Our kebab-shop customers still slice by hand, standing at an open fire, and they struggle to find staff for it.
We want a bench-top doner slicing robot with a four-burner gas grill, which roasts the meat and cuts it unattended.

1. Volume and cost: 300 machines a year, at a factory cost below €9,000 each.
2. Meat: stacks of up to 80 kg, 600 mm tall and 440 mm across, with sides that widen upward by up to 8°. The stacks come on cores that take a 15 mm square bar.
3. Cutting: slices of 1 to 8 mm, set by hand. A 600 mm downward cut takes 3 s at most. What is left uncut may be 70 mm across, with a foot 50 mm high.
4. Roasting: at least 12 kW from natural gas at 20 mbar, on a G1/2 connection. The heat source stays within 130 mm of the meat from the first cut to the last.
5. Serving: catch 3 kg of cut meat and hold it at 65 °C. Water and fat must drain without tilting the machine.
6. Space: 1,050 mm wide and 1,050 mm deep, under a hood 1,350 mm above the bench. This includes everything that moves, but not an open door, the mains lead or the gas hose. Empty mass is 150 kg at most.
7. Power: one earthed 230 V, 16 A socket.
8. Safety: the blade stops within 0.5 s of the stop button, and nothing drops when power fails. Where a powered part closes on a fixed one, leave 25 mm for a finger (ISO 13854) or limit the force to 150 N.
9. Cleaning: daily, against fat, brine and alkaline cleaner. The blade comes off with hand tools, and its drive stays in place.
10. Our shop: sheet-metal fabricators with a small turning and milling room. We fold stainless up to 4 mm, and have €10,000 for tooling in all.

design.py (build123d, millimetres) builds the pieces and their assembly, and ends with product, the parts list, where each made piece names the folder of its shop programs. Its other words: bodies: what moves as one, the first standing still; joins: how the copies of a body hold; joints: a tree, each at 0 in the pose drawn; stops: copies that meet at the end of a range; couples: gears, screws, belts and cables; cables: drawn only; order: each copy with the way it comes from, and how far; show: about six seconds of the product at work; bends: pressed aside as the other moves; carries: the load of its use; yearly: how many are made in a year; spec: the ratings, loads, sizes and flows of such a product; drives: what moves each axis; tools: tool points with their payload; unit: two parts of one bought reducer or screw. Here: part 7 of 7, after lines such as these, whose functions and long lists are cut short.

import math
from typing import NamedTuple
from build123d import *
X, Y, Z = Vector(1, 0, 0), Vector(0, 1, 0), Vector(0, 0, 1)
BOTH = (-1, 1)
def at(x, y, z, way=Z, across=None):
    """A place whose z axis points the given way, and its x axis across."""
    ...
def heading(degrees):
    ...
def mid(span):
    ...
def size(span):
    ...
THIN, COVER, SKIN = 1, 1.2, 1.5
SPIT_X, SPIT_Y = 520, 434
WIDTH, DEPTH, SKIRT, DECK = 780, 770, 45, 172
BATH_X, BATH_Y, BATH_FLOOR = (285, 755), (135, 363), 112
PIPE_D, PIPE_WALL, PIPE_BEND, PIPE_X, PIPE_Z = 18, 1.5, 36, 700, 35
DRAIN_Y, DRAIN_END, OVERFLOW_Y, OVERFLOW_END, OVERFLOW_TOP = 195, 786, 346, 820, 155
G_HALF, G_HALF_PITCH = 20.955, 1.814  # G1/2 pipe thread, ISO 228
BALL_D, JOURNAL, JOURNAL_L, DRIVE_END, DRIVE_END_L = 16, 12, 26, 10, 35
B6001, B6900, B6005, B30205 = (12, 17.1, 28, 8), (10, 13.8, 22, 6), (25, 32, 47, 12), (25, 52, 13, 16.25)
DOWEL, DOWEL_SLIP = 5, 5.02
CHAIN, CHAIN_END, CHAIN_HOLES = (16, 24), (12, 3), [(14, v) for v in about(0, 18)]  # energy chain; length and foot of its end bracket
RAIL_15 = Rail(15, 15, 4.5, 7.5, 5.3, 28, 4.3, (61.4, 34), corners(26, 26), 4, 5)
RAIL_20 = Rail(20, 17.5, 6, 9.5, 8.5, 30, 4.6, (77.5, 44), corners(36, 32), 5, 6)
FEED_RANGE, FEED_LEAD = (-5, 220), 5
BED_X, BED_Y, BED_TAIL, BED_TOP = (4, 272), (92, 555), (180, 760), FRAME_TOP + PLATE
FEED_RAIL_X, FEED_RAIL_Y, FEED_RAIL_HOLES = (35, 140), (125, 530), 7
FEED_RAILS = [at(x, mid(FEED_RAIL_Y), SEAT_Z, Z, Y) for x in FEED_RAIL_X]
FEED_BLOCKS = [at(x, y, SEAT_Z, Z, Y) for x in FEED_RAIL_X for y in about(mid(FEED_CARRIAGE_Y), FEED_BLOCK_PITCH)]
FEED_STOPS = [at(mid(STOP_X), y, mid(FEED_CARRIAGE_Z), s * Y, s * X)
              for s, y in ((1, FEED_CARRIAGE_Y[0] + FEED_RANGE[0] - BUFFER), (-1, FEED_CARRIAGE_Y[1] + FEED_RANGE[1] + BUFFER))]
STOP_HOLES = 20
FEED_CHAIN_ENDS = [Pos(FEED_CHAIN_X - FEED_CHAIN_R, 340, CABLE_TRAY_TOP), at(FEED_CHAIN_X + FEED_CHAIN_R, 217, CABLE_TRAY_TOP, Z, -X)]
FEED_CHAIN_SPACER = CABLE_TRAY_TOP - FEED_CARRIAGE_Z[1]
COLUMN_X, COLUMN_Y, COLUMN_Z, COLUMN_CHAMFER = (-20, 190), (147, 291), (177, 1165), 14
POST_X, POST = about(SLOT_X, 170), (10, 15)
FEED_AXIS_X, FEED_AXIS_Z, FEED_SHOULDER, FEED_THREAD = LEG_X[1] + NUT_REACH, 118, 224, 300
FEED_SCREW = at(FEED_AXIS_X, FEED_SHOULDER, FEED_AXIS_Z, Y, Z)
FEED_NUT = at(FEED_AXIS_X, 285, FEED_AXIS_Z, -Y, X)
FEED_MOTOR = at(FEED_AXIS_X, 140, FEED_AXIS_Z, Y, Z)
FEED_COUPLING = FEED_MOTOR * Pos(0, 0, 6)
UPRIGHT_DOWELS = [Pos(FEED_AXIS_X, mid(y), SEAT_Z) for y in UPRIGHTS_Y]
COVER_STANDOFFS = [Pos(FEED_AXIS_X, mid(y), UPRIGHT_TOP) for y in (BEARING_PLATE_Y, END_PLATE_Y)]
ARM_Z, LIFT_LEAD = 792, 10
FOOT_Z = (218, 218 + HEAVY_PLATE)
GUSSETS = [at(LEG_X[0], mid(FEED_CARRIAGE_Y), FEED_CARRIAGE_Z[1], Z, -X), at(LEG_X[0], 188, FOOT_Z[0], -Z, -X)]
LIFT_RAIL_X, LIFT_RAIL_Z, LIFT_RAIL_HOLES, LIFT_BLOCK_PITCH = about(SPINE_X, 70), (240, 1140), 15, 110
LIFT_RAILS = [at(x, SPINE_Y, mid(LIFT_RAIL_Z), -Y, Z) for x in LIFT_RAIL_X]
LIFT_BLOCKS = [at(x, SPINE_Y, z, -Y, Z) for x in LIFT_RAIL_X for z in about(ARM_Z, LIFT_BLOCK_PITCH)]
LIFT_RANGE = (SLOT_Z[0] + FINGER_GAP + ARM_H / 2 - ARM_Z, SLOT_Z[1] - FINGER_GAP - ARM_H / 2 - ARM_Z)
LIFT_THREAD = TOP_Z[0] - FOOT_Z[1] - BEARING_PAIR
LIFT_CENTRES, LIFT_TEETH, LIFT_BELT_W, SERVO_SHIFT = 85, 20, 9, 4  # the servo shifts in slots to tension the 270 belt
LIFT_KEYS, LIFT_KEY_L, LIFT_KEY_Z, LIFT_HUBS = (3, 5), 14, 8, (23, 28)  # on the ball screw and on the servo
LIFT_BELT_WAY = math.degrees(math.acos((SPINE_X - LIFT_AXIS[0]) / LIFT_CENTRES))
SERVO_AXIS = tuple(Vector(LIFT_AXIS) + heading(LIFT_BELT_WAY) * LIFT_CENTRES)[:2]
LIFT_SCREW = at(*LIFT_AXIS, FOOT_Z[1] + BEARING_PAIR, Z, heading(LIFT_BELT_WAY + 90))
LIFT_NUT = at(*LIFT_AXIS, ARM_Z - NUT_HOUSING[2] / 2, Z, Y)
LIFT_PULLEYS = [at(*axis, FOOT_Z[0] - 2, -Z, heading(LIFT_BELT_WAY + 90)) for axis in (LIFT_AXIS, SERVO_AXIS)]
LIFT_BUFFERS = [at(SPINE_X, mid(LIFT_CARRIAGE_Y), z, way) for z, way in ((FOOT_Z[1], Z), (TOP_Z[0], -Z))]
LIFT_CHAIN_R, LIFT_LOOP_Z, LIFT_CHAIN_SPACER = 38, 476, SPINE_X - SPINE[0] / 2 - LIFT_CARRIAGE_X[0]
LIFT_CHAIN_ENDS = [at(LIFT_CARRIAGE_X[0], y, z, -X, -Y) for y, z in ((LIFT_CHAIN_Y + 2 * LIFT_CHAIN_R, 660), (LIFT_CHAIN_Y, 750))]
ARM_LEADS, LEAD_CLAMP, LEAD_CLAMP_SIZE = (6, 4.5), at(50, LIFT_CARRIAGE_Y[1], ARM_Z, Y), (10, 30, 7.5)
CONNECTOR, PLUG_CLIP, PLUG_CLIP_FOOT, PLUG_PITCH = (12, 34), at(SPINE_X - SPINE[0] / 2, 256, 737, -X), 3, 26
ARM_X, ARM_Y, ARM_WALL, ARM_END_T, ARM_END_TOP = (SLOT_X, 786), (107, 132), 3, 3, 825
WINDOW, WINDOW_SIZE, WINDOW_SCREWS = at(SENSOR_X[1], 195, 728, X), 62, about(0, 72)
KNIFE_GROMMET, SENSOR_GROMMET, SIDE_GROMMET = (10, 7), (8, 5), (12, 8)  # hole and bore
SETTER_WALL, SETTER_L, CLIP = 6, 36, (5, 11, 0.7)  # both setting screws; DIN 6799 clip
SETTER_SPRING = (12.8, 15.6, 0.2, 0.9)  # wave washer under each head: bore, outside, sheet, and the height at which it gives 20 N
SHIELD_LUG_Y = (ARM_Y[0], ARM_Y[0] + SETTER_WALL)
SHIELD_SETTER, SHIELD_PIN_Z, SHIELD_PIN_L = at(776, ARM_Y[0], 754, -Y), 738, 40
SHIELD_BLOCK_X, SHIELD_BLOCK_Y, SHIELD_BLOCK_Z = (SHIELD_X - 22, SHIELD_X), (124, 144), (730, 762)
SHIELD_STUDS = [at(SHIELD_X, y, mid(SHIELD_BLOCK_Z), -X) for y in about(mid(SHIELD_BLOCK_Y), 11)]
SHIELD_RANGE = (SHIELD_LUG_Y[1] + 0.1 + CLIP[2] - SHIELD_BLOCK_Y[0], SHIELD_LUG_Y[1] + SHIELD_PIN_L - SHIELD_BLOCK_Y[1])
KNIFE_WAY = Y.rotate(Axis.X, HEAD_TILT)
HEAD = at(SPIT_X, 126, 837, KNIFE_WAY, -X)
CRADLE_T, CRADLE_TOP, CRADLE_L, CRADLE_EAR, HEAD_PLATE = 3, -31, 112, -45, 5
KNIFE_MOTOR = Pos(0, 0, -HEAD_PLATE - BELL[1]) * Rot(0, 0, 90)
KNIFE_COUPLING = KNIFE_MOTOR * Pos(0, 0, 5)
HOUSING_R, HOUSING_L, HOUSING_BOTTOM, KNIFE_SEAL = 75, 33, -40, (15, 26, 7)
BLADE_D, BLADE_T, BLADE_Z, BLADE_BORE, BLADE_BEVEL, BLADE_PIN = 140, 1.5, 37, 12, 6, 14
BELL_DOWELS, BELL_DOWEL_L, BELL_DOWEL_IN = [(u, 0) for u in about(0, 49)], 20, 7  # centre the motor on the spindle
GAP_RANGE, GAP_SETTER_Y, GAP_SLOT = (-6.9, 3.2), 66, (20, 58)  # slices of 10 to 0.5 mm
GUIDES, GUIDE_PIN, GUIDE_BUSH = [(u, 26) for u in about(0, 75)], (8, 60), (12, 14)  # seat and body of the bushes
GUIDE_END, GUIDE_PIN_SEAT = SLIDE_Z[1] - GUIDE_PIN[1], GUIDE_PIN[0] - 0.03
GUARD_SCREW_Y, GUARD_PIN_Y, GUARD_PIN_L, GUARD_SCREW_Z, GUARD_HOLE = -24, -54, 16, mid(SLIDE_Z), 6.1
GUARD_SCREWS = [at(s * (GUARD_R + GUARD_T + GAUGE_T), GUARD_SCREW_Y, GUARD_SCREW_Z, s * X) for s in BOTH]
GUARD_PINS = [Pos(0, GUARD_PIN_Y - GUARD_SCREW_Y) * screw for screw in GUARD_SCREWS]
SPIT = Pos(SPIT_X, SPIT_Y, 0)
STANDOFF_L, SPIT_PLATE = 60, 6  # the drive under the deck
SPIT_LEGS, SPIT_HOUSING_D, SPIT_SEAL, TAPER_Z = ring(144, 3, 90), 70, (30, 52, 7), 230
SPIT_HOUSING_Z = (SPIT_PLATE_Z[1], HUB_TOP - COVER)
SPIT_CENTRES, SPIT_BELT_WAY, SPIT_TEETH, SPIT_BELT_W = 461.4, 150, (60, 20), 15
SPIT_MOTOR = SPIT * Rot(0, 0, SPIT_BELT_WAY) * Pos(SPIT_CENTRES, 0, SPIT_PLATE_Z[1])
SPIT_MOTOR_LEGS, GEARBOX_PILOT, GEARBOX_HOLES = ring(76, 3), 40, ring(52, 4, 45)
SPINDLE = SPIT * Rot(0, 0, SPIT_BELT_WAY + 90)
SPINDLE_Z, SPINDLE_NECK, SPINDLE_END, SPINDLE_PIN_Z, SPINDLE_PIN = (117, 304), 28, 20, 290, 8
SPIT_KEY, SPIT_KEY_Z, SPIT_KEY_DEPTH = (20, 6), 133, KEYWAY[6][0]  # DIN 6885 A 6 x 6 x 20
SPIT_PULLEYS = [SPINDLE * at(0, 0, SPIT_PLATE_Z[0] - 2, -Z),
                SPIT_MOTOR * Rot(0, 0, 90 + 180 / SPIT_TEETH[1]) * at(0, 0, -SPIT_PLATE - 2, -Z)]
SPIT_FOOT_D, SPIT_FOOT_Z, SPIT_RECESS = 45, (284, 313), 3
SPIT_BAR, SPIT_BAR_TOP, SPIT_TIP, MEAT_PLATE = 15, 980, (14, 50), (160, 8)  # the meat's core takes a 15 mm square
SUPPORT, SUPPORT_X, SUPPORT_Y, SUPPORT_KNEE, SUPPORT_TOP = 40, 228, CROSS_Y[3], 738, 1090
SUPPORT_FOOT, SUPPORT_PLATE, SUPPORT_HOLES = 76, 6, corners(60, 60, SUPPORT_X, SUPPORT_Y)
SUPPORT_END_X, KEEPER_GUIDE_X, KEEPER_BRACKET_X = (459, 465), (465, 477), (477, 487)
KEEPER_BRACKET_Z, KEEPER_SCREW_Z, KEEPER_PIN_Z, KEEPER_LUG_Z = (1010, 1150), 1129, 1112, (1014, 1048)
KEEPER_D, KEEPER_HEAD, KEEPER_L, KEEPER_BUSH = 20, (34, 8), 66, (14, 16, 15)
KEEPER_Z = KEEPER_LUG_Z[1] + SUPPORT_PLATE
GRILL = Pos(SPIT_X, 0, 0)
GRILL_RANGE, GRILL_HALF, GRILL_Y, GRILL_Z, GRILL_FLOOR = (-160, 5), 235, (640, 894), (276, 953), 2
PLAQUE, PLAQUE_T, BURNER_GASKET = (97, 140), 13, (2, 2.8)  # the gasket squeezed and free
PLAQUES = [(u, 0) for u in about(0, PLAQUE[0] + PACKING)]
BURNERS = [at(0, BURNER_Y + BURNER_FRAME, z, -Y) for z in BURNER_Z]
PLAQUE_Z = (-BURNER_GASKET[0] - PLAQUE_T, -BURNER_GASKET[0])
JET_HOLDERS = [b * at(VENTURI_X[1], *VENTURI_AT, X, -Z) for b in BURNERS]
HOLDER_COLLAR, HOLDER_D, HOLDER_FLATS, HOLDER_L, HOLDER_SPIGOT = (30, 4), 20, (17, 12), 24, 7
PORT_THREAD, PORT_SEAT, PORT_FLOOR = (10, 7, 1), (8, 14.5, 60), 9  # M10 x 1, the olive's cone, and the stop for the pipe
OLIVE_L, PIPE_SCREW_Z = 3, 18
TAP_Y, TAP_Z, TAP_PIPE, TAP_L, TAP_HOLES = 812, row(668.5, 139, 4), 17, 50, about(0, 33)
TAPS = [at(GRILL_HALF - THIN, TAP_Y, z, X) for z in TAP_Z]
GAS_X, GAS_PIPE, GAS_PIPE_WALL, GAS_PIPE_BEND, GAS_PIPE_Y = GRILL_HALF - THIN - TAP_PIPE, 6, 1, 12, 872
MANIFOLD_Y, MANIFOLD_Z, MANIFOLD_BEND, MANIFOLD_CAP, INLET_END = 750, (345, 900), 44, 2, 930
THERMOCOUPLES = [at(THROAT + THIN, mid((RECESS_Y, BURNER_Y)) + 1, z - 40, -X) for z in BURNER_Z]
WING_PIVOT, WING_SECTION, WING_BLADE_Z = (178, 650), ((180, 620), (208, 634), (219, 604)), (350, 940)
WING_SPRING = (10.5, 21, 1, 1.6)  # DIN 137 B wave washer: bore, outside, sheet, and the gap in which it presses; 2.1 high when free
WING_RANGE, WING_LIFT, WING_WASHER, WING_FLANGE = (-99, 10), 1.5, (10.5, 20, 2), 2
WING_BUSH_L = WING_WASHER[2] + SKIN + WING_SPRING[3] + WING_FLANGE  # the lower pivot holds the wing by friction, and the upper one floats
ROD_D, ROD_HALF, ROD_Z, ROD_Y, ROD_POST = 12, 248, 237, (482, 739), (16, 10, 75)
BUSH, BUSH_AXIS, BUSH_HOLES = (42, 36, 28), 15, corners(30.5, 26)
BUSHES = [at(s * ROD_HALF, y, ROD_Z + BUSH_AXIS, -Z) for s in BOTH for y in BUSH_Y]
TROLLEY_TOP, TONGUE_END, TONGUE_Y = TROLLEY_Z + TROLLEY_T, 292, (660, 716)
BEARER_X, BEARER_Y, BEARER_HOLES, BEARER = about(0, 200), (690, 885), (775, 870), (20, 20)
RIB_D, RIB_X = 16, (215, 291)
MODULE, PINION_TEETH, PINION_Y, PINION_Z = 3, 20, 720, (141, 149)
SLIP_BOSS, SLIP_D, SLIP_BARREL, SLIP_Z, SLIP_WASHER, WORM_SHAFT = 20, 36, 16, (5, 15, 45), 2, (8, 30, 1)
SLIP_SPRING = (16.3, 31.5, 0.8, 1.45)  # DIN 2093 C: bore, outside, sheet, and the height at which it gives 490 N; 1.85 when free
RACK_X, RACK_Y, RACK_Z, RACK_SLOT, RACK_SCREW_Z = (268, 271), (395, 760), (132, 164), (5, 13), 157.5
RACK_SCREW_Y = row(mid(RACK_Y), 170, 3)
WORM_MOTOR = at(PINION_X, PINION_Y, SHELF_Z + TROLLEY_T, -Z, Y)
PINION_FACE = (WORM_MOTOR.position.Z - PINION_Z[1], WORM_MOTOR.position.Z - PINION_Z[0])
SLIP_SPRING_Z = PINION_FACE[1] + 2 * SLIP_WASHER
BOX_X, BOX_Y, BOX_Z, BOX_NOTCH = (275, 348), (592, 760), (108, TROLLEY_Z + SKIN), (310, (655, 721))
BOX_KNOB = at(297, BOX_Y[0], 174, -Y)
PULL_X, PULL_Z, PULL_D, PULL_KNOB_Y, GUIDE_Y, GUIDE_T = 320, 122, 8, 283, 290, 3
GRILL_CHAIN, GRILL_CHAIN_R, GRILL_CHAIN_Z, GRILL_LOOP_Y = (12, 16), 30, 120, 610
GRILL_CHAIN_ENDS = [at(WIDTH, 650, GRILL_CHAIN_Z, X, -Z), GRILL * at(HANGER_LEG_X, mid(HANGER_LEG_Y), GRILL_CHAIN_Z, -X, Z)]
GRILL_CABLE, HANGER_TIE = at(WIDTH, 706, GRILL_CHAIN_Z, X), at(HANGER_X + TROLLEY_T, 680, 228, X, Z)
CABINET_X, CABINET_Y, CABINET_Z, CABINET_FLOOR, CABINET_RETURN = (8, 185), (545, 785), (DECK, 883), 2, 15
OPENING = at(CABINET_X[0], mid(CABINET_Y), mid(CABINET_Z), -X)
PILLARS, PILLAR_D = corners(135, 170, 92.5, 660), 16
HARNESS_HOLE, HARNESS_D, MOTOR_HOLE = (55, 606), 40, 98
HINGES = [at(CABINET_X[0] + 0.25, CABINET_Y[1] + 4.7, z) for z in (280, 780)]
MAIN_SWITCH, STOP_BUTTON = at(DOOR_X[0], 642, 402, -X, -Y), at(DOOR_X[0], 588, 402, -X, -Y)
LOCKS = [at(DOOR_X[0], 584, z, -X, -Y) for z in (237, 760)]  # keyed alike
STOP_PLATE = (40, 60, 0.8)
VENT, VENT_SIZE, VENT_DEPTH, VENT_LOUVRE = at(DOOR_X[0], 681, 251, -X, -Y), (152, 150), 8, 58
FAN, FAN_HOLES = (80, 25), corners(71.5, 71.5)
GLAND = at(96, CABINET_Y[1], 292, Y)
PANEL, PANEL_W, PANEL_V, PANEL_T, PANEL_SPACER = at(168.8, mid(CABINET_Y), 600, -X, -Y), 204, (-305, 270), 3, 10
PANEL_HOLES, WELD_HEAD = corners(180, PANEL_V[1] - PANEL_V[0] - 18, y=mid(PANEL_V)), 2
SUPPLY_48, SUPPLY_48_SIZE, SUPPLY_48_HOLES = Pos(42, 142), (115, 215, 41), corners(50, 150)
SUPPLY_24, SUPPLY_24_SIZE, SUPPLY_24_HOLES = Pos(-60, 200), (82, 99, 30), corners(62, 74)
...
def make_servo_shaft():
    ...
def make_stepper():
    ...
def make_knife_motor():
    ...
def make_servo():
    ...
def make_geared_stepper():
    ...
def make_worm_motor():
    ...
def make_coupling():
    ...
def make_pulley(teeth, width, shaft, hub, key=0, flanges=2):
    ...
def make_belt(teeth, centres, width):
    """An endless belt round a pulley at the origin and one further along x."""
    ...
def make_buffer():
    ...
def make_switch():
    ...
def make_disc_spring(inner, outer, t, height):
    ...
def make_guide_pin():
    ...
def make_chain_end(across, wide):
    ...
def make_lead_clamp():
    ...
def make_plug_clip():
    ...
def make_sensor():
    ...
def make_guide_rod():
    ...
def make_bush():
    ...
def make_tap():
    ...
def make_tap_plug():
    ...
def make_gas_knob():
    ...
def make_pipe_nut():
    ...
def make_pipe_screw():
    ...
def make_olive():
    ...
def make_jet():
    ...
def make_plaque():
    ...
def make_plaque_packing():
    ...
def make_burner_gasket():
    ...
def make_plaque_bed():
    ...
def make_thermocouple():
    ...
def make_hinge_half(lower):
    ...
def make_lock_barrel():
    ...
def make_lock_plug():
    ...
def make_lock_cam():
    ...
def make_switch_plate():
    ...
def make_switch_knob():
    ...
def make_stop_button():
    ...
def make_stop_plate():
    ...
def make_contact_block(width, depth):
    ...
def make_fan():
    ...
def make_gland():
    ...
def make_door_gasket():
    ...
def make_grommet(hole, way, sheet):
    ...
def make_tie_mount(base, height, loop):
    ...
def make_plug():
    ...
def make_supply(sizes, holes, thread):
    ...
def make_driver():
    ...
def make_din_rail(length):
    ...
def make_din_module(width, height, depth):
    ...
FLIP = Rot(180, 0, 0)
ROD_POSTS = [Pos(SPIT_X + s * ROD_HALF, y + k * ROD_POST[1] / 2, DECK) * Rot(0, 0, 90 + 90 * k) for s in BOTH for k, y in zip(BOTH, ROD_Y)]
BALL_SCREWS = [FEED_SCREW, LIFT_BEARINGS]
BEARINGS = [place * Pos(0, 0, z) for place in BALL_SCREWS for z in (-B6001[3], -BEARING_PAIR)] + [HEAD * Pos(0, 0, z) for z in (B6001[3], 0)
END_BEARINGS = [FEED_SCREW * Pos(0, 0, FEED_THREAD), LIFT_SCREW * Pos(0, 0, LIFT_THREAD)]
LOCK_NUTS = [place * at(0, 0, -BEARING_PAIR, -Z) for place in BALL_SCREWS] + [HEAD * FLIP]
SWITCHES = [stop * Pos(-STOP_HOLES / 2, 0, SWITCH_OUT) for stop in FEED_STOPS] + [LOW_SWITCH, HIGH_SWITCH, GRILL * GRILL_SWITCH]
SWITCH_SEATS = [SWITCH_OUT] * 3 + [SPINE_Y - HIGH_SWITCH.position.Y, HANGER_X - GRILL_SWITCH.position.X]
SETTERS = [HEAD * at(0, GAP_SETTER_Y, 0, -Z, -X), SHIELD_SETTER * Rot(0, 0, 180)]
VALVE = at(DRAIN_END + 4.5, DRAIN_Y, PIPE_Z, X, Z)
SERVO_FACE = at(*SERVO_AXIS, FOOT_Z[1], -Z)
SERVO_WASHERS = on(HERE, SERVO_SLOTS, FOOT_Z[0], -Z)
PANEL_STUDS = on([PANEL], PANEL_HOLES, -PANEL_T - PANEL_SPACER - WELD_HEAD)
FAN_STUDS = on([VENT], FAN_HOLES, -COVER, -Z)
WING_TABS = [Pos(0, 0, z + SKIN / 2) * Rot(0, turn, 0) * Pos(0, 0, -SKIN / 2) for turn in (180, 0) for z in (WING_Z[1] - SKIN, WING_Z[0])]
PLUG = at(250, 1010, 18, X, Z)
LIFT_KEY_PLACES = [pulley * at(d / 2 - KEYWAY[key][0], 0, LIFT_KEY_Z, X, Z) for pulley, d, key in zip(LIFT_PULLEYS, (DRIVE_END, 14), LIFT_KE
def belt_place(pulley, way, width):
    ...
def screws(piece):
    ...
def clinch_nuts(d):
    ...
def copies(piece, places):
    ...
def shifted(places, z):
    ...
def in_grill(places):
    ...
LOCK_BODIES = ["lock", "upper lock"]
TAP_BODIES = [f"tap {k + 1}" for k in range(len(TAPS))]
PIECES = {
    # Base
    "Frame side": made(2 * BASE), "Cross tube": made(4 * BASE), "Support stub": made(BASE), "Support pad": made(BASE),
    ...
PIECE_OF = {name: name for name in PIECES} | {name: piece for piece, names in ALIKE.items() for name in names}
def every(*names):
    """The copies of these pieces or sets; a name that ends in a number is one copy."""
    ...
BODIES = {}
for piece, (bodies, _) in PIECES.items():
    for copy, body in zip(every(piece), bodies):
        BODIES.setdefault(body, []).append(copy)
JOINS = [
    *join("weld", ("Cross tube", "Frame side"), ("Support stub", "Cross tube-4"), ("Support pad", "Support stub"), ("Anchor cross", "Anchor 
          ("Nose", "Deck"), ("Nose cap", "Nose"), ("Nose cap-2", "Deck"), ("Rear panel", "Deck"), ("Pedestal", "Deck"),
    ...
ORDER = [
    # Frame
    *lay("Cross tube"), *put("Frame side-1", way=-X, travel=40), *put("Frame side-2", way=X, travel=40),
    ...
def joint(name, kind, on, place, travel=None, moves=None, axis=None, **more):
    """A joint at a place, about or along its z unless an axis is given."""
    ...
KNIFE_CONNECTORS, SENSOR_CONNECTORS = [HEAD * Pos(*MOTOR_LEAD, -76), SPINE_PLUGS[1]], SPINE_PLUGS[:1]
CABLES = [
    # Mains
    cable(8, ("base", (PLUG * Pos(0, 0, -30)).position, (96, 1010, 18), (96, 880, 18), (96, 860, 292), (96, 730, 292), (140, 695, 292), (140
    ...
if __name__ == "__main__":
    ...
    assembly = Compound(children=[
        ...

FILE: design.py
        *copies(make_rail(RAIL_20, size(FEED_RAIL_Y), FEED_RAIL_HOLES), FEED_RAILS),  # Feed rail
        *copies(make_rail_block(RAIL_20), FEED_BLOCKS),  # Feed block
        Location() * make_feed_carriage(),  # Feed carriage-1
        Location() * make_leg(),  # Leg-1
        *copies(make_gusset(), GUSSETS),  # Gusset
        *copies(make_ring(*WASHER), places_of("Feed block screw", down=WASHER[2]) + SERVO_WASHERS),  # Plain washer
        *copies(make_standoff(*SMALL_STANDOFF), COVER_STANDOFFS),  # Cover standoff
        Location() * make_cable_tray(),  # Cable tray-1
        *copies(make_dowel(DOWEL, 14), shifted(UPRIGHT_DOWELS, -7)),  # Upright dowel
        *copies(make_chain_end(*CHAIN), FEED_CHAIN_ENDS + LIFT_CHAIN_ENDS),  # Chain end
        *copies(make_chain_end(GRILL_CHAIN[1], CHAIN_END[1] + GRILL_CHAIN[0]), GRILL_CHAIN_ENDS),  # Grill chain end
        *copies(make_nut(4, 7, 3.2), on(GRILL_CHAIN_ENDS[1:], CHAIN_HOLES, CHAIN_END[1])),  # Chain nut
        *copies(make_ring(4.3, 8, FEED_CHAIN_SPACER), on(FEED_CHAIN_ENDS[1:], CHAIN_HOLES, 0, -Z)),  # Feed chain spacer
        *copies(make_ring(4.3, 8, LIFT_CHAIN_SPACER), on(LIFT_CHAIN_ENDS[:1], CHAIN_HOLES, 0, -Z)),  # Lift chain spacer
        Location() * make_feed_motor_plate(),  # Feed motor plate-1
        Location() * make_feed_bearing_plate(),  # Feed bearing plate-1
        Location() * make_feed_end_plate(),  # Feed end plate-1
        *copies(make_stop_block(), FEED_STOPS),  # Stop block
        *copies(make_buffer(), [stop * Pos(STOP_HOLES / 2, 0) for stop in FEED_STOPS] + LIFT_BUFFERS),  # Buffer
        *copies(make_switch(), SWITCHES),  # Limit switch
        *copies(make_nut(8, 13, 4), [switch * Pos(0, 0, -seat) for switch, seat in zip(SWITCHES, SWITCH_SEATS)]),  # Switch nut
        FEED_SCREW * make_ball_screw(FEED_THREAD),  # Feed ball screw-1
        FEED_NUT * make_ball_nut(50),  # Feed ball nut-1
        LIFT_SCREW * make_ball_screw(LIFT_THREAD, LIFT_KEYS[0]),  # Lift ball screw-1
        LIFT_NUT * make_ball_nut(57),  # Lift ball nut-1
        *copies(make_nut_housing(), [FEED_NUT, LIFT_NUT]),  # Nut housing
        *copies(make_bearing_housing(), BALL_SCREWS),  # Bearing housing
        *copies(make_ring(*B6001[1:]), BEARINGS),  # Bearing outer ring
        *copies(make_ring(*B6001[:2], B6001[3]), BEARINGS),  # Bearing inner ring
        *copies(make_ring(*B6900[1:]), END_BEARINGS),  # End bearing outer ring
        *copies(make_ring(*B6900[:2], B6900[3]), END_BEARINGS),  # End bearing inner ring
        *copies(make_nut(12, 18, 6), LOCK_NUTS),  # Lock nut
        *copies(make_coupling(), [FEED_COUPLING, HEAD * KNIFE_COUPLING]),  # Coupling
        FEED_MOTOR * make_stepper(),  # Feed motor-1
        FEED_MOTOR * make_motor_shaft(8, 21),  # Feed motor shaft-1
        Location() * make_foot_plate(),  # Foot plate-1
        Location() * make_top_plate(),  # Top plate-1
        Location() * make_spine(),  # Spine-1
        *copies(make_column_post(), [Pos(x - POST_X[0], 0) for x in POST_X]),  # Column post
        Location() * make_sill(),  # Sill-1
        *copies(make_rail(RAIL_15, size(LIFT_RAIL_Z), LIFT_RAIL_HOLES), LIFT_RAILS),  # Lift rail
        *copies(make_rail_block(RAIL_15), LIFT_BLOCKS),  # Lift block
        Location() * make_lift_carriage(),  # Lift carriage-1
        SERVO_FACE * make_servo(),  # Servo-1
        at(*SERVO_AXIS, FOOT_Z[1], -Z, heading(LIFT_BELT_WAY + 90)) * make_servo_shaft(),  # Servo shaft-1
        LIFT_KEY_PLACES[0] * make_key(LIFT_KEY_L, LIFT_KEYS[0]),  # Lift key-1
        LIFT_KEY_PLACES[1] * make_key(LIFT_KEY_L, LIFT_KEYS[1]),  # Servo key-1
        LIFT_PULLEYS[0] * make_pulley(LIFT_TEETH, LIFT_BELT_W, DRIVE_END, LIFT_HUBS[0], LIFT_KEYS[0]),  # Lift pulley-1
        LIFT_PULLEYS[1] * make_pulley(LIFT_TEETH, LIFT_BELT_W, 14, LIFT_HUBS[1], LIFT_KEYS[1], flanges=1),  # Servo pulley-1
        belt_place(LIFT_PULLEYS[0], LIFT_BELT_WAY, LIFT_BELT_W) * make_belt(2 * [LIFT_TEETH], LIFT_CENTRES, LIFT_BELT_W),  # Lift belt-1
        Location() * make_left_shell(),  # Left shell-1
        Location() * make_right_shell(),  # Right shell-1
        Location() * make_column_cap(),  # Column cap-1
        Location() * make_column_floor(),  # Column floor-1
        *copies(make_slot_lip(), LIPS),  # Slot lip
        Location() * make_slot_sill(),  # Slot sill-1
        *copies(make_lip_holder(), LIP_HOLDERS),  # Lip holder
        Location() * make_arm_tube(),  # Arm tube-1
        Location() * make_arm_end(),  # Arm end-1
        SENSOR_HOLE * make_grommet(*SENSOR_GROMMET, ARM_WALL),  # Sensor grommet-1
        *copies(make_ring(ARM_LEADS[0], *CONNECTOR), KNIFE_CONNECTORS),  # Knife connector
        *copies(make_ring(ARM_LEADS[1], *CONNECTOR), SENSOR_CONNECTORS),  # Sensor connector
        PLUG_CLIP * make_plug_clip(),  # Plug clip-1
        LEAD_CLAMP * make_lead_clamp(),  # Lead clamp-1
        HEAD * CRADLE_HOLE * make_grommet(*KNIFE_GROMMET, CRADLE_T),  # Cradle grommet-1
        Location() * make_neck(),  # Neck-1
        Location() * make_neck_flange(),  # Neck flange-1
        Location() * make_sensor_case(),  # Sensor case-1
        Location() * make_sensor_hood(),  # Sensor hood-1
        WINDOW * make_sensor(),  # Laser sensor-1
        Location() * make_shield(),  # Shield-1
        Location() * make_mark_plate(),  # Mark plate-1
        Location() * make_shield_hook(),  # Shield hook-1
        Location() * make_shield_lug(),  # Shield lug-1
        Location() * make_shield_block(),  # Shield block-1
        *copies(make_weld_stud(4, 30), SHIELD_STUDS),  # Shield stud
        *copies(make_nut(4, 7, 3.2), shifted(SHIELD_STUDS, size(SHIELD_BLOCK_X))),  # Shield nut
        at(SHIELD_SETTER.position.X, SHIELD_LUG_Y[1], SHIELD_PIN_Z, Y) * make_shoulder_screw(),  # Shield pin-1
        *copies(make_setting_screw(), shifted(SETTERS, SETTER_SPRING[3])),  # Setting screw
        *copies(make_wave_washer(*SETTER_SPRING), SETTERS),  # Setting spring
        *copies(make_clip(), shifted(SETTERS, -SETTER_WALL - 0.05 - CLIP[2])),  # Setting clip
        HEAD * make_cradle(),  # Cradle-1
        HEAD * make_head_plate(),  # Head plate-1
        HEAD * make_bell(),  # Bell-1
        HEAD * make_knife_housing(),  # Knife housing-1
        HEAD * Pos(0, 0, HOUSING_L - KNIFE_SEAL[2]) * make_ring(*KNIFE_SEAL),  # Knife seal-1
        HEAD * make_knife_spindle(),  # Knife spindle-1
        HEAD * Pos(BLADE_PIN, 0, BLADE_Z + BLADE_T - 5) * make_dowel(3, 5),  # Blade pin-1
        HEAD * Pos(0, 0, BLADE_Z) * make_blade(),  # Blade-1
        HEAD * Pos(0, 0, BLADE_Z + BLADE_T) * make_blade_screw(),  # Blade screw-1
        HEAD * KNIFE_MOTOR * make_knife_motor(),  # Knife motor-1
        HEAD * KNIFE_MOTOR * make_motor_shaft(8, 21),  # Knife motor shaft-1
        HEAD * make_guard_band(),  # Guard band-1
        HEAD * make_guard_face(),  # Guard face-1
        HEAD * make_guard_slide(),  # Guard slide-1
        *copies(make_guide_pin(), on([HEAD], GUIDES, GUIDE_END)),  # Guide pin
        HEAD * Pos(GUIDES[0]) * make_guide_bush(),  # Guide bush-1
        HEAD * Pos(GUIDES[1]) * make_steady_bush(),  # Steady bush-1
        *copies(make_dowel(DOWEL, GUARD_PIN_L), [HEAD * place * FLIP for place in GUARD_PINS]),  # Guard pin
        *copies(make_dowel(DOWEL, BELL_DOWEL_L), on([HEAD], BELL_DOWELS, BELL_DOWEL_IN - BELL_DOWEL_L)),  # Bell dowel
        Pos(SPIT_X, 0) * make_gauge(),  # Gauge-1
        *copies(make_guard_screw(), [HEAD * place for place in GUARD_SCREWS]),  # Guard screw
        HEAD * make_motor_cover(),  # Motor cover-1
        SPIT * make_spit_bridge(),  # Spit bridge-1
        *copies(make_standoff(*STANDOFF), on([SPIT], SPIT_LEGS, BED_TOP)),  # Spit standoff
        *copies(make_standoff(*STANDOFF), on([SPIT_MOTOR], SPIT_MOTOR_LEGS, -SPIT_PLATE - STANDOFF_L)),  # Spit standoff
        SPIT * make_spit_plate(),  # Spit plate-1
        SPIT * make_spit_housing(),  # Spit housing-1
        SPIT * Pos(0, 0, TAPER_Z) * make_taper_cup(),  # Taper cup-1
        SPIT * Pos(0, 0, TAPER_Z) * make_taper_cone(),  # Taper cone-1
        SPIT * Pos(0, 0, SPIT_HOUSING_Z[0]) * make_ring(*B6005[1:]),  # Spit bearing outer ring-1
        SPIT * Pos(0, 0, SPIT_HOUSING_Z[0]) * make_ring(*B6005[:2], B6005[3]),  # Spit bearing inner ring-1
        SPIT * Pos(0, 0, SPIT_HOUSING_Z[1] - SPIT_SEAL[2]) * make_ring(*SPIT_SEAL),  # Spit seal-1
        SPINDLE * make_spit_spindle(),  # Spit spindle-1
        SPINDLE * at(SPINDLE_END / 2 - SPIT_KEY_DEPTH, 0, SPIT_KEY_Z, X, Z) * make_key(*SPIT_KEY),  # Spit key-1
        SPINDLE * at(0, -SPIT_FOOT_D / 2, SPINDLE_PIN_Z, Y) * make_dowel(SPINDLE_PIN, SPIT_FOOT_D),  # Drive pin-1
        SPIT_PULLEYS[0] * make_pulley(SPIT_TEETH[0], SPIT_BELT_W, SPINDLE_END, 40, SPIT_KEY[1]),  # Spit pulley-1
        SPIT_PULLEYS[1] * make_pulley(SPIT_TEETH[1], SPIT_BELT_W, 14, 25),  # Gearbox pulley-1
        belt_place(SPIT_PULLEYS[0], SPIT_BELT_WAY, SPIT_BELT_W) * make_belt(SPIT_TEETH, SPIT_CENTRES, SPIT_BELT_W),  # Spit belt-1
        SPIT_MOTOR * make_spit_motor_plate(),  # Spit motor plate-1
        SPIT_MOTOR * FLIP * make_geared_stepper(),  # Spit motor-1
        SPIT_PULLEYS[1] * Pos(0, 0, -SPIT_PLATE - 2) * make_motor_shaft(14, 34),  # Spit motor shaft-1
        SPIT * make_pedestal(),  # Pedestal-1
        SPIT * HUB_SHELL * make_hub_shell(),  # Hub shell-1
        SPINDLE * HUB_CAP * make_hub_cap(),  # Hub cap-1
        SPINDLE * make_spit_foot(),  # Spit foot-1
        SPIT * make_spit_bar(),  # Spit bar-1
        SPIT * Pos(0, 0, SPIT_BAR_TOP) * make_spit_tip(),  # Spit tip-1
        SPIT * Pos(0, 0, SPIT_FOOT_Z[1]) * make_meat_plate(),  # Meat plate-1
        Pos(SUPPORT_X, SUPPORT_Y, DECK) * make_support_foot(),  # Support foot-1
        Pos(SUPPORT_X, SUPPORT_Y, DECK + SUPPORT_PLATE) * make_support_post(),  # Support post-1
        at(SUPPORT_X, SUPPORT_Y, SUPPORT_KNEE, SUPPORT_WAY) * make_support_slant(),  # Support slant-1
        at(SUPPORT_X, SPIT_Y, SUPPORT_TOP, X, -SUPPORT_WAY) * make_support_beam(),  # Support beam-1
        Location() * make_support_end(),  # Support end-1
        Location() * make_keeper_guide(),  # Keeper guide-1
        at(KEEPER_GUIDE_X[0], SPIT_Y, KEEPER_PIN_Z, X) * make_dowel(8, 20),  # Keeper dowel-1
        Location() * make_keeper_bracket(),  # Keeper bracket-1
        *copies(make_keeper_lug(), [SPIT * Pos(0, 0, z) for z in KEEPER_LUG_Z]),  # Keeper lug
        at(KEEPER_BRACKET_X[1], SPIT_Y, KEEPER_SCREW_Z, X) * make_thumb_screw(),  # Keeper screw-1
        SPIT * Pos(0, 0, KEEPER_Z) * make_keeper(),  # Keeper-1
        SPIT * Pos(0, 0, KEEPER_Z - KEEPER_L) * make_ring(KEEPER_BUSH[0] + 0.06, *KEEPER_BUSH[1:]),  # Keeper bush-1
        *copies(make_rod_post(), ROD_POSTS),  # Rod post
        *copies(make_guide_rod(), [at(SPIT_X + s * ROD_HALF, ROD_Y[0], ROD_Z, Y) for s in BOTH]),  # Guide rod
        *copies(make_bush(), in_grill(BUSHES)),  # Ball bush
        GRILL * make_trolley(),  # Trolley-1
        GRILL * at(RIB_X[0], mid(TONGUE_Y), TROLLEY_TOP + RIB_D / 2, X) * make_trolley_rib(),  # Trolley rib-1
        *copies(make_bearer(), [GRILL * Pos(x, 0, TROLLEY_TOP + BEARER[1] / 2) for x in BEARER_X]),  # Bearer
        GRILL * make_grill_floor(),  # Grill floor-1
        GRILL * make_grill_right_side(),  # Grill right side-1
        GRILL * make_grill_left_side(),  # Grill left side-1
        GRILL * make_grill_roof(),  # Grill roof-1
        GRILL * make_grill_back(),  # Grill back-1
        GRILL * make_burner_frame(),  # Burner frame-1
        *copies(make_burner_box(), in_grill(BURNERS)),  # Burner box
        *copies(make_plaque_seat(), shifted(in_grill(BURNERS), PLAQUE_Z[0] - BURNER_GASKET[0] - THIN)),  # Plaque seat

        *copies(make_plaque_bed(), shifted(in_grill(BURNERS), PLAQUE_Z[0] - BURNER_GASKET[0])),  # Plaque bed
        *copies(make_plaque(), on(in_grill(BURNERS), PLAQUES, PLAQUE_Z[0])),  # Plaque
        *copies(make_plaque_packing(), shifted(in_grill(BURNERS), PLAQUE_Z[0] + 1)),  # Plaque packing
        *copies(make_burner_gasket(), in_grill(BURNERS)),  # Burner gasket
        *copies(make_venturi(), in_grill(JET_HOLDERS)),  # Venturi
        *copies(make_jet_holder(), in_grill(JET_HOLDERS)),  # Jet holder
        *copies(make_jet(), on(in_grill(JET_HOLDERS), [(0, 0)], -HOLDER_SPIGOT, -Z)),  # Jet
        GRILL * make_gas_pipe(0),  # First gas pipe-1
        GRILL * make_gas_pipe(1),  # Second gas pipe-1
        GRILL * make_gas_pipe(2),  # Third gas pipe-1
        GRILL * make_gas_pipe(3),  # Fourth gas pipe-1
        *copies(make_pipe_screw(), shifted(in_grill(JET_HOLDERS), PIPE_SCREW_Z)),  # Pipe screw
        *copies(make_olive(), shifted(in_grill(JET_HOLDERS), PORT_SEAT[1])),  # Olive
        *copies(make_pipe_nut(), [GRILL * place * at(TAP_L / 2 + 1, 0, -TAP_PIPE, -X) for place in TAPS]),  # Outlet nut
        *copies(make_pipe_nut(), [GRILL * place * at(-TAP_L / 2 - 1, 0, -TAP_PIPE, X) for place in TAPS]),  # Inlet nut
        *copies(make_tap(), in_grill(TAPS)),  # Gas tap
        *copies(make_tap_plug(), in_grill(TAPS)),  # Tap plug
        *copies(make_gas_knob(), in_grill(TAPS)),  # Gas knob
        GRILL * make_manifold(),  # Manifold-1
        GRILL * Pos(MANIFOLD_PATH[0]) * make_manifold_cap(),  # Manifold cap-1
        *copies(make_gas_stub(), [GRILL * at(GAS_X, STUB_Y[0], z, Y) for z in TAP_Z]),  # Gas stub
        GRILL * at(GAS_X, GRILL_Y[1], MANIFOLD_Z[0], Y) * make_gas_inlet(),  # Gas inlet-1
        GRILL * at(GAS_X, GRILL_Y[1] + THIN, MANIFOLD_Z[0], Y) * make_nut(G_HALF, 27, 7),  # Inlet back nut-1
        *copies(make_thermocouple(), in_grill(THERMOCOUPLES)),  # Thermocouple
        *copies(make_nut(6, 10, 3.2), shifted(in_grill(THERMOCOUPLES), THIN)),  # Thermocouple nut
        GRILL * make_grill_handle(),  # Grill handle-1
        GRILL * make_left_wing(),  # Left wing-1
        GRILL * make_right_wing(),  # Right wing-1
        *copies(make_wing_tab(), in_grill(WING_TABS)),  # Wing tab
        *copies(make_wave_washer(*WING_SPRING), in_grill(places_of("Lower wing pin", down=WING_FLANGE + WING_SPRING[3]))),  # Wing spring
        *copies(make_ring(*WING_WASHER), in_grill(places_of("Lower wing pin", down=WING_BUSH_L))),  # Wing washer
        *copies(make_wing_bush(), in_grill(places_of("Lower wing pin"))),  # Wing bush
        Location() * make_rack(),  # Rack-1
        *copies(make_ring(5.3, 10, SPIT_X + RACK_X[0] - WIDTH), [at(WIDTH, y, RACK_SCREW_Z, X) for y in RACK_SCREW_Y]),  # Rack spacer
        GRILL * make_hanger(),  # Hanger-1
        GRILL * WORM_MOTOR * make_worm_motor(),  # Grill motor-1
        GRILL * WORM_MOTOR * make_motor_shaft(*WORM_SHAFT),  # Grill motor shaft-1
        GRILL * WORM_MOTOR * make_pinion(),  # Pinion-1
        GRILL * WORM_MOTOR * make_slip_hub(),  # Slip hub-1
        *copies(make_ring(SLIP_BARREL, SLIP_D, SLIP_WASHER), [GRILL * WORM_MOTOR * Pos(0, 0, z) for z in (PINION_FACE[0] - SLIP_WASHER, PINION_FACE[1])]),  # Friction washer
        GRILL * WORM_MOTOR * Pos(0, 0, PINION_FACE[1] + SLIP_WASHER) * make_ring(SLIP_BARREL, SLIP_D, SLIP_WASHER),  # Pressure washer-1
        GRILL * WORM_MOTOR * Pos(0, 0, SLIP_SPRING_Z) * make_disc_spring(*SLIP_SPRING),  # Slip spring-1
        GRILL * WORM_MOTOR * Pos(0, 0, SLIP_SPRING_Z + SLIP_SPRING[3]) * make_nut(SLIP_BARREL, 24, 8),  # Slip nut-1
        GRILL * make_drive_box(),  # Drive box-1
        GRILL * BOX_KNOB * make_star_knob(10),  # Box knob-1
        GRILL * at(PULL_X, PULL_Y[0], PULL_Z, Y) * make_pull_rod(),  # Pull rod-1
        *copies(make_nut(8, 13, 6.8), [GRILL * at(PULL_X, y, PULL_Z, s * Y) for s, y in zip(BOTH, (BOX_Y[0], BOX_Y[0] + SKIN))]),  # Pull rod nut
        GRILL * at(PULL_X, PULL_KNOB_Y, PULL_Z, -Y) * make_star_knob(0),  # Pull knob-1
        Location() * make_rod_guide(),  # Rod guide-1
        *copies(make_cabinet_pillar(), on(HERE, PILLARS, 0)),  # Cabinet pillar
        Location() * make_cabinet_floor(),  # Cabinet floor-1
        Location() * make_cabinet_wall(),  # Cabinet wall-1
        Location() * make_cabinet_top(),  # Cabinet top-1
        *copies(make_door_collar(), [OPENING * Rot(0, 0, turn) for turn in (0, 180)]),  # Door collar
        at(*HARNESS_HOLE, DECK + CABINET_FLOOR) * make_grommet(HARNESS_D, HARNESS_D - 6, CABINET_FLOOR + SKIN),  # Floor grommet-1
        Location() * make_door_gasket(),  # Door gasket-1
        Location() * make_door(),  # Door-1
        VENT * make_vent(),  # Vent-1
        *copies(make_hinge_half(True), HINGES),  # Hinge pin
        *copies(make_hinge_half(False), HINGES),  # Hinge cap
        *copies(make_lock_barrel(), LOCKS),  # Lock barrel
        *copies(make_lock_plug(), LOCKS),  # Lock plug
        *copies(make_lock_cam(), LOCKS),  # Lock cam
        *copies(make_nut(19, 22, 3), on(LOCKS, [(0, 0)], -COVER, -Z)),  # Lock barrel nut
        MAIN_SWITCH * make_switch_plate(),  # Main switch-1
        MAIN_SWITCH * make_switch_knob(),  # Main switch knob-1
        MAIN_SWITCH * Pos(0, 0, -COVER) * make_contact_block(42, 50),  # Main contacts-1
        STOP_BUTTON * make_stop_plate(),  # Stop plate-1
        STOP_BUTTON * Pos(0, 0, STOP_PLATE[2]) * make_stop_button(),  # Stop button-1
        STOP_BUTTON * Pos(0, 0, -COVER) * make_contact_block(30, 46),  # Stop contacts-1
        VENT * at(0, 0, -COVER, -Z) * make_fan(),  # Fan-1
        *copies(make_weld_stud(4, 30), FAN_STUDS),  # Fan stud
        *copies(make_nut(4, 7, 3.2), shifted(FAN_STUDS, FAN[1])),  # Fan nut
        GLAND * make_gland(),  # Gland-1
        GLAND * at(0, 0, -COVER, -Z) * make_nut(20, 24, 4),  # Gland nut-1
        PLUG * make_plug(),  # Plug-1
        *copies(make_weld_screw(), PANEL_STUDS),  # Cabinet stud
        *copies(make_ring(6.4, 12, PANEL_SPACER), shifted(PANEL_STUDS, WELD_HEAD)),  # Panel spacer
        *copies(make_nut(6, 10, 5.2), shifted(PANEL_STUDS, WELD_HEAD + PANEL_SPACER + PANEL_T)),  # Cabinet nut
        *copies(make_weld_screw(), EARTH_STUDS),  # Earth stud
        *copies(make_ring(6.4, 12, 2), shifted(EARTH_STUDS, WELD_HEAD)),  # Earth lug
        *copies(make_ring(6.4, 11, 0.7), shifted(EARTH_STUDS, WELD_HEAD + 2)),  # Earth lock washer
        *copies(make_nut(6, 10, 5.2), shifted(EARTH_STUDS, WELD_HEAD + 2.7)),  # Earth nut
        *copies(make_tie_mount(*TIE), [*DOOR_TIES, GRILL * HANGER_TIE]),  # Cable tie mount
        PANEL * make_panel(),  # Panel-1
        PANEL * SUPPLY_48 * make_supply(SUPPLY_48_SIZE, SUPPLY_48_HOLES, 4),  # Large supply-1
        PANEL * SUPPLY_24 * make_supply(SUPPLY_24_SIZE, SUPPLY_24_HOLES, 3),  # Small supply-1
        PANEL * DIN_RAILS[0] * make_din_rail(DIN_RAIL_L[0]),  # Top-hat rail-1
        PANEL * DIN_RAILS[1] * make_din_rail(DIN_RAIL_L[1]),  # Long top-hat rail-1
        PANEL * DIN_RAILS[0] * Pos(-19, 0) * make_din_module(36, 82, 74),  # Breaker-1
        *copies(make_din_module(17.5, 82, 68), [PANEL * DIN_RAILS[0] * Pos(u, 0) for u in (10, 28)]),  # Contactor
        PANEL * DIN_RAILS[1] * Pos(52, 0) * make_din_module(22.5, 90, 90),  # Safety relay-1
        PANEL * DIN_RAILS[1] * Pos(72.5, 0) * make_din_module(17.5, 82, 68),  # Heater relay-1
        PANEL * DIN_RAILS[1] * make_din_module(78, 46, 45),  # Terminals-1
        PANEL * FUSES[0] * make_din_module(*FUSE_SIZE),  # Bus fuse-1
        *copies(make_din_module(*FUSE_SIZE), [PANEL * place for place in FUSES[1:3]]),  # Stepper fuse
        PANEL * FUSES[3] * make_din_module(*FUSE_SIZE),  # Lift fuse-1
        PANEL * FUSES[4] * make_din_module(*FUSE_SIZE),  # Knife fuse-1
        *copies(make_ring(3, 4.2, BOARD.position.Z + PANEL_T), on([PANEL * BOARD], BOARD_HOLES, -BOARD.position.Z - PANEL_T)),  # Board standoff
        PANEL * BOARD * make_controller(),  # Controller-1
        *copies(make_driver(), [PANEL * place for place in DRIVERS[:2]]),  # Stepper driver
        PANEL * DRIVERS[2] * make_driver(),  # Servo driver-1
        PANEL * DRIVERS[3] * make_driver(),  # Knife driver-1
        *screws("Side screw"),  # Side screw
        *screws("Corner screw"),  # Corner screw
        *screws("Bottom screw"),  # Bottom screw
        *screws("Slide cover screw"),  # Slide cover screw
        *screws("Flap screw"),  # Flap screw
        *screws("Bath screw"),  # Bath screw
        *screws("Terminal cover screw"),  # Terminal cover screw
        *screws("Chain screw"),  # Chain screw
        *screws("Feed chain screw"),  # Feed chain screw
        *screws("Spine chain screw"),  # Spine chain screw
        *screws("Lift chain screw"),  # Lift chain screw
        *screws("Hanger chain screw"),  # Hanger chain screw
        *screws("Lead clamp screw"),  # Lead clamp screw
        *screws("Plug clip screw"),  # Plug clip screw
        *screws("Cable tray screw"),  # Cable tray screw
        *screws("Thermostat screw"),  # Thermostat screw
        *screws("Bed screw"),  # Bed screw
        *screws("Feed rail screw"),  # Feed rail screw
        *screws("Feed block screw"),  # Feed block screw
        *screws("Upright screw"),  # Upright screw
        *screws("Stop screw"),  # Stop screw
        *screws("Leg screw"),  # Leg screw
        *screws("Gusset screw"),  # Gusset screw
        *screws("Nut housing screw"),  # Nut housing screw
        *screws("Nut flange screw"),  # Nut flange screw
        *screws("Bearing screw"),  # Bearing screw
        *screws("Feed motor screw"),  # Feed motor screw
        *screws("Set screw"),  # Set screw
        *screws("Servo screw"),  # Servo screw
        *screws("Spine foot screw"),  # Spine foot screw
        *screws("Spine top screw"),  # Spine top screw
        *screws("Post foot screw"),  # Post foot screw
        *screws("Post top screw"),  # Post top screw
        *screws("Lift rail screw"),  # Lift rail screw
        *screws("Lift block screw"),  # Lift block screw
        *screws("Shell screw"),  # Shell screw
        *screws("Column cap screw"),  # Column cap screw
        *screws("Neck screw"),  # Neck screw
        *screws("Sensor case screw"),  # Sensor case screw
        *screws("Sensor screw"),  # Sensor screw
        *screws("Hood screw"),  # Hood screw
        *screws("Knife motor screw"),  # Knife motor screw
        *screws("Motor cover screw"),  # Motor cover screw
        *screws("Guide stop screw"),  # Guide stop screw
        *screws("Spit plate screw"),  # Spit plate screw
        *screws("Spit housing screw"),  # Spit housing screw
        *screws("Hub shell screw"),  # Hub shell screw
        *screws("Hub cap screw"),  # Hub cap screw
        *screws("Gearbox screw"),  # Gearbox screw
        *screws("Support screw"),  # Support screw
        *screws("Keeper stop screw"),  # Keeper stop screw
        *screws("Rod post screw"),  # Rod post screw
        *screws("Rod screw"),  # Rod screw
        *screws("Bush screw"),  # Bush screw
        *screws("Bearer screw"),  # Bearer screw
        *screws("Burner screw"),  # Burner screw
        *screws("Tap screw"),  # Tap screw
        *screws("Grill back screw"),  # Grill back screw
        *screws("Handle screw"),  # Handle screw
        *screws("Upper wing pin"),  # Upper wing pin
        *screws("Lower wing pin"),  # Lower wing pin
        *screws("Rack screw"),  # Rack screw
        *screws("Guide screw"),  # Guide screw
        *screws("Hanger screw"),  # Hanger screw
        *screws("Drive box screw"),  # Drive box screw
        *screws("Pillar screw"),  # Pillar screw
        *screws("Cabinet screw"),  # Cabinet screw
        *screws("Large supply screw"),  # Large supply screw
        *screws("Small supply screw"),  # Small supply screw
        *screws("Top-hat rail screw"),  # Top-hat rail screw
        *screws("Board screw"),  # Board screw
        *screws("Driver screw"),  # Driver screw
        *screws("Cam screw"),  # Cam screw
        *clinch_nuts(4),  # M4 clinch nut
        *clinch_nuts(5),  # M5 clinch nut
        *clinch_nuts(6),  # M6 clinch nut
    ])

product = {
    "name": "Doner slicing robot with four-burner gas grill, 80 kg",
    "yearly": 300,
    "pieces": {PIECE_OF[name]: entry if "bought" in entry else {"folder": name.lower().replace(" ", "_"), **entry} for name, (_, entry) in PIECES.items()},
    "bodies": BODIES,
    "joins": JOINS,
    "joints": [
        joint("feed", "slide", "base", FEED_BLOCKS[0], FEED_RANGE, "column", Y),
        joint("lift", "slide", "column", LIFT_BLOCKS[0], LIFT_RANGE, "arm", Z),
        joint("knife", "hinge", "arm", HEAD),
        joint("spit", "hinge", "base", SPIT * Pos(0, 0, TAPER_Z)),
        joint("grill", "slide", "base", GRILL * BUSHES[0] * Pos(0, 0, BUSH_AXIS), GRILL_RANGE, axis=Y),
        joint("feed screw", "hinge", "base", FEED_SCREW),
        joint("lift screw", "hinge", "column", LIFT_SCREW),
        joint("servo rotor", "hinge", "column", SERVO_FACE, axis=Z),
        joint("spit rotor", "hinge", "base", SPIT_MOTOR),
        joint("pinion", "hinge", "grill", GRILL * WORM_MOTOR, axis=Z),
        joint("gap screw", "hinge", "arm", SETTERS[0], axis=KNIFE_WAY, holds_by=["Setting spring-1", "Setting screw-1"]),
        joint("gauge", "slide", "arm", HEAD * Pos(0, GUIDES[0][1]), GAP_RANGE),
        joint("shield screw", "hinge", "arm", SETTERS[1], axis=Y, holds_by=["Setting spring-2", "Setting screw-2"]),
        joint("shield", "slide", "arm", at(SHIELD_SETTER.position.X, mid(SHIELD_BLOCK_Y), SHIELD_PIN_Z, Y), SHIELD_RANGE),
        joint("keeper", "slide", "base", SPIT * Pos(0, 0, KEEPER_Z), (0, KEEPER_L + 5), comes_out=True),
        joint("left wing", "hinge", "grill", GRILL * at(-WING_PIVOT[0], WING_PIVOT[1], mid(GRILL_Z), -Z), WING_RANGE, holds_by=["Wing spring-1", "Wing tab-2"]),
        joint("right wing", "hinge", "grill", GRILL * at(*WING_PIVOT, mid(GRILL_Z)), WING_RANGE, holds_by=["Wing spring-2", "Wing tab-4"]),
        *[joint(name, "hinge", "grill", GRILL * place, (0, 210), holds_by=[f"Gas tap-{k}", f"Tap plug-{k}"]) for k,
          (name, place) in enumerate(zip(TAP_BODIES, TAPS), 1)],
        joint("drain handle", "hinge", "base", VALVE * at(0, 0, 24, X), (0, 90), holds_by=["Drain cock-1", "Drain handle-1"]),
        joint("door", "hinge", "base", HINGES[0], (0, 217), axis=-Z, after=dict.fromkeys(LOCK_BODIES, 90), holds_by="hand"),
        joint("main switch", "hinge", "door", MAIN_SWITCH, (0, 90), holds_by=["Main switch-1", "Main switch knob-1"]),
        *[joint(name, "hinge", "door", place, (0, 90), holds_by=[f"Lock barrel-{k}", f"Lock plug-{k}"])
          for k, (name, place) in enumerate(zip(LOCK_BODIES, LOCKS), 1)],
    ],
    "couples": [
        {"follows": "feed screw", "drive": "feed", "ratio": -360 / FEED_LEAD, "between": ["Feed ball screw-1", "Feed ball nut-1"], "unit": True},
        {"follows": "lift screw", "drive": "lift", "ratio": -360 / LIFT_LEAD, "between": ["Lift ball screw-1", "Lift ball nut-1"], "unit": True},
        {"follows": "servo rotor", "drive": "lift screw", "between": ["Servo pulley-1", "Lift pulley-1"], "belt": "Lift belt-1"},
        {"follows": "spit rotor", "drive": "spit", "between": ["Gearbox pulley-1", "Spit pulley-1"], "belt": "Spit belt-1"},
        {"follows": "pinion", "drive": "grill", "ratio": math.degrees(2 / (MODULE * PINION_TEETH)), "between": ["Pinion-1", "Rack-1"]},
        {"follows": "gauge", "drive": "gap screw", "ratio": -PITCH[6] / 360, "between": ["Guard slide-1", "Setting screw-1"]},
        {"follows": "shield", "drive": "shield screw", "ratio": -PITCH[6] / 360, "between": ["Shield block-1", "Setting screw-2"]},
    ],
    "stops": [
        *[{"joint": "feed", "at": end, "between": ["Feed carriage-1", f"Buffer-{k}"]} for k, end in enumerate(FEED_RANGE, 1)],
        *[{"joint": "lift", "at": end, "between": ["Lift carriage-1", f"Buffer-{k}"]} for k, end in enumerate(LIFT_RANGE, 3)],
        *[{"joint": "grill", "at": end, "between": [f"Ball bush-{k}", f"Rod post-{k}"]} for k, end in enumerate(GRILL_RANGE, 1)],
        {"joint": "gauge", "at": GAP_RANGE[0], "between": ["Guard slide-1", "Knife housing-1"]},
        {"joint": "gauge", "at": GAP_RANGE[1], "between": ["Guide stop screw-1", "Guide bush-1"]},
    ],
    "bends": [*[[lip, "Neck-1"] for lip in every("Slot lip")], ["Slit flap-1", "Leg-1"]],
    "drives": [
        {"joint": "feed", "by": ["Feed motor-1", "Feed motor shaft-1"], "rated": 600, "peak": 1200, "speed": 50},
        {"joint": "lift", "by": ["Servo-1", "Servo shaft-1"], "rated": 340, "peak": 1000, "speed": 250, "brake": True},
        {"joint": "knife", "by": ["Knife motor-1", "Knife motor shaft-1"], "rated": 0.4, "peak": 1.1, "speed": 18000},
        {"joint": "spit", "by": ["Spit motor-1", "Spit motor shaft-1"], "rated": 12, "peak": 20, "speed": 18},
        # The grill motor's worm locks itself and holds the grill, up to the 130 N at which the slip hub gives way to the motor or to a hand
        {"joint": "grill", "by": ["Grill motor-1", "Grill motor shaft-1"], "rated": 110, "peak": 130, "speed": 25},
    ],
    # The cut is made at the lowest point of the edge, which stays with the housing while the blade turns
    "tools": [{"on": "Knife housing-1", "at": list((HEAD * Pos(0, -BLADE_D / 2, BLADE_Z + BLADE_T)).position), "payload_kg": 2},
              {"on": "Meat plate-1", "at": [SPIT_X, SPIT_Y, SPIT_FOOT_Z[1] + MEAT_PLATE[1]], "payload_kg": 80}],
    "carries": [{"on": ["Meat plate-1"], "newtons": 785}],
    "cables": CABLES,
    "order": ORDER,
    "show": [
        {"move": {"grill": -60, "spit": 90, "lift": 150}, "seconds": 1.5},
        {"move": {"feed": 60, "spit": 180, "knife": 720}, "seconds": 1.2},
        {"move": {"lift": -390, "feed": 130, "knife": 3600}, "seconds": 2, "steady": True},
        {"move": {"feed": 0, "knife": 4320}, "seconds": 0.6},
        {"move": {"grill": 0, "lift": 0, "spit": 225, "knife": 5040}, "seconds": 1},
    ],
    "spec": {"grams": 126000, "size": [None, None, COLUMN_Z[1]], "volts": 230, "watts": 1600, "mates": [["Gas inlet-1", "G1/2"]],
             "hot": {"Heater-1": 100, **dict.fromkeys(every("Plaque"), 850), "Burner frame-1": 300,
                     **dict.fromkeys(every("Burner box"), 200), **dict.fromkeys(every("Gas tap"), 70)},
             "flows": [{"of": "natural gas", "bar": 0.02, "in": [SPIT_X + GAS_X, INLET_END - 2, MANIFOLD_Z[0]], "bore": 1.35,
                        "out": list((GRILL * JET_HOLDERS[0] * Pos(0, 0, -HOLDER_SPIGOT)).position), "open": {"tap 1": 90}, "shut": {"tap 1": 0}},
                       {"of": "water", "bar": 0.01, "in": [PIPE_X, DRAIN_Y, BATH_FLOOR - 2], "bore": 7,
                        "out": list((VALVE * Pos(0, 0, 45)).position), "open": {"drain handle": 90}, "shut": {"drain handle": 0}}]},
}
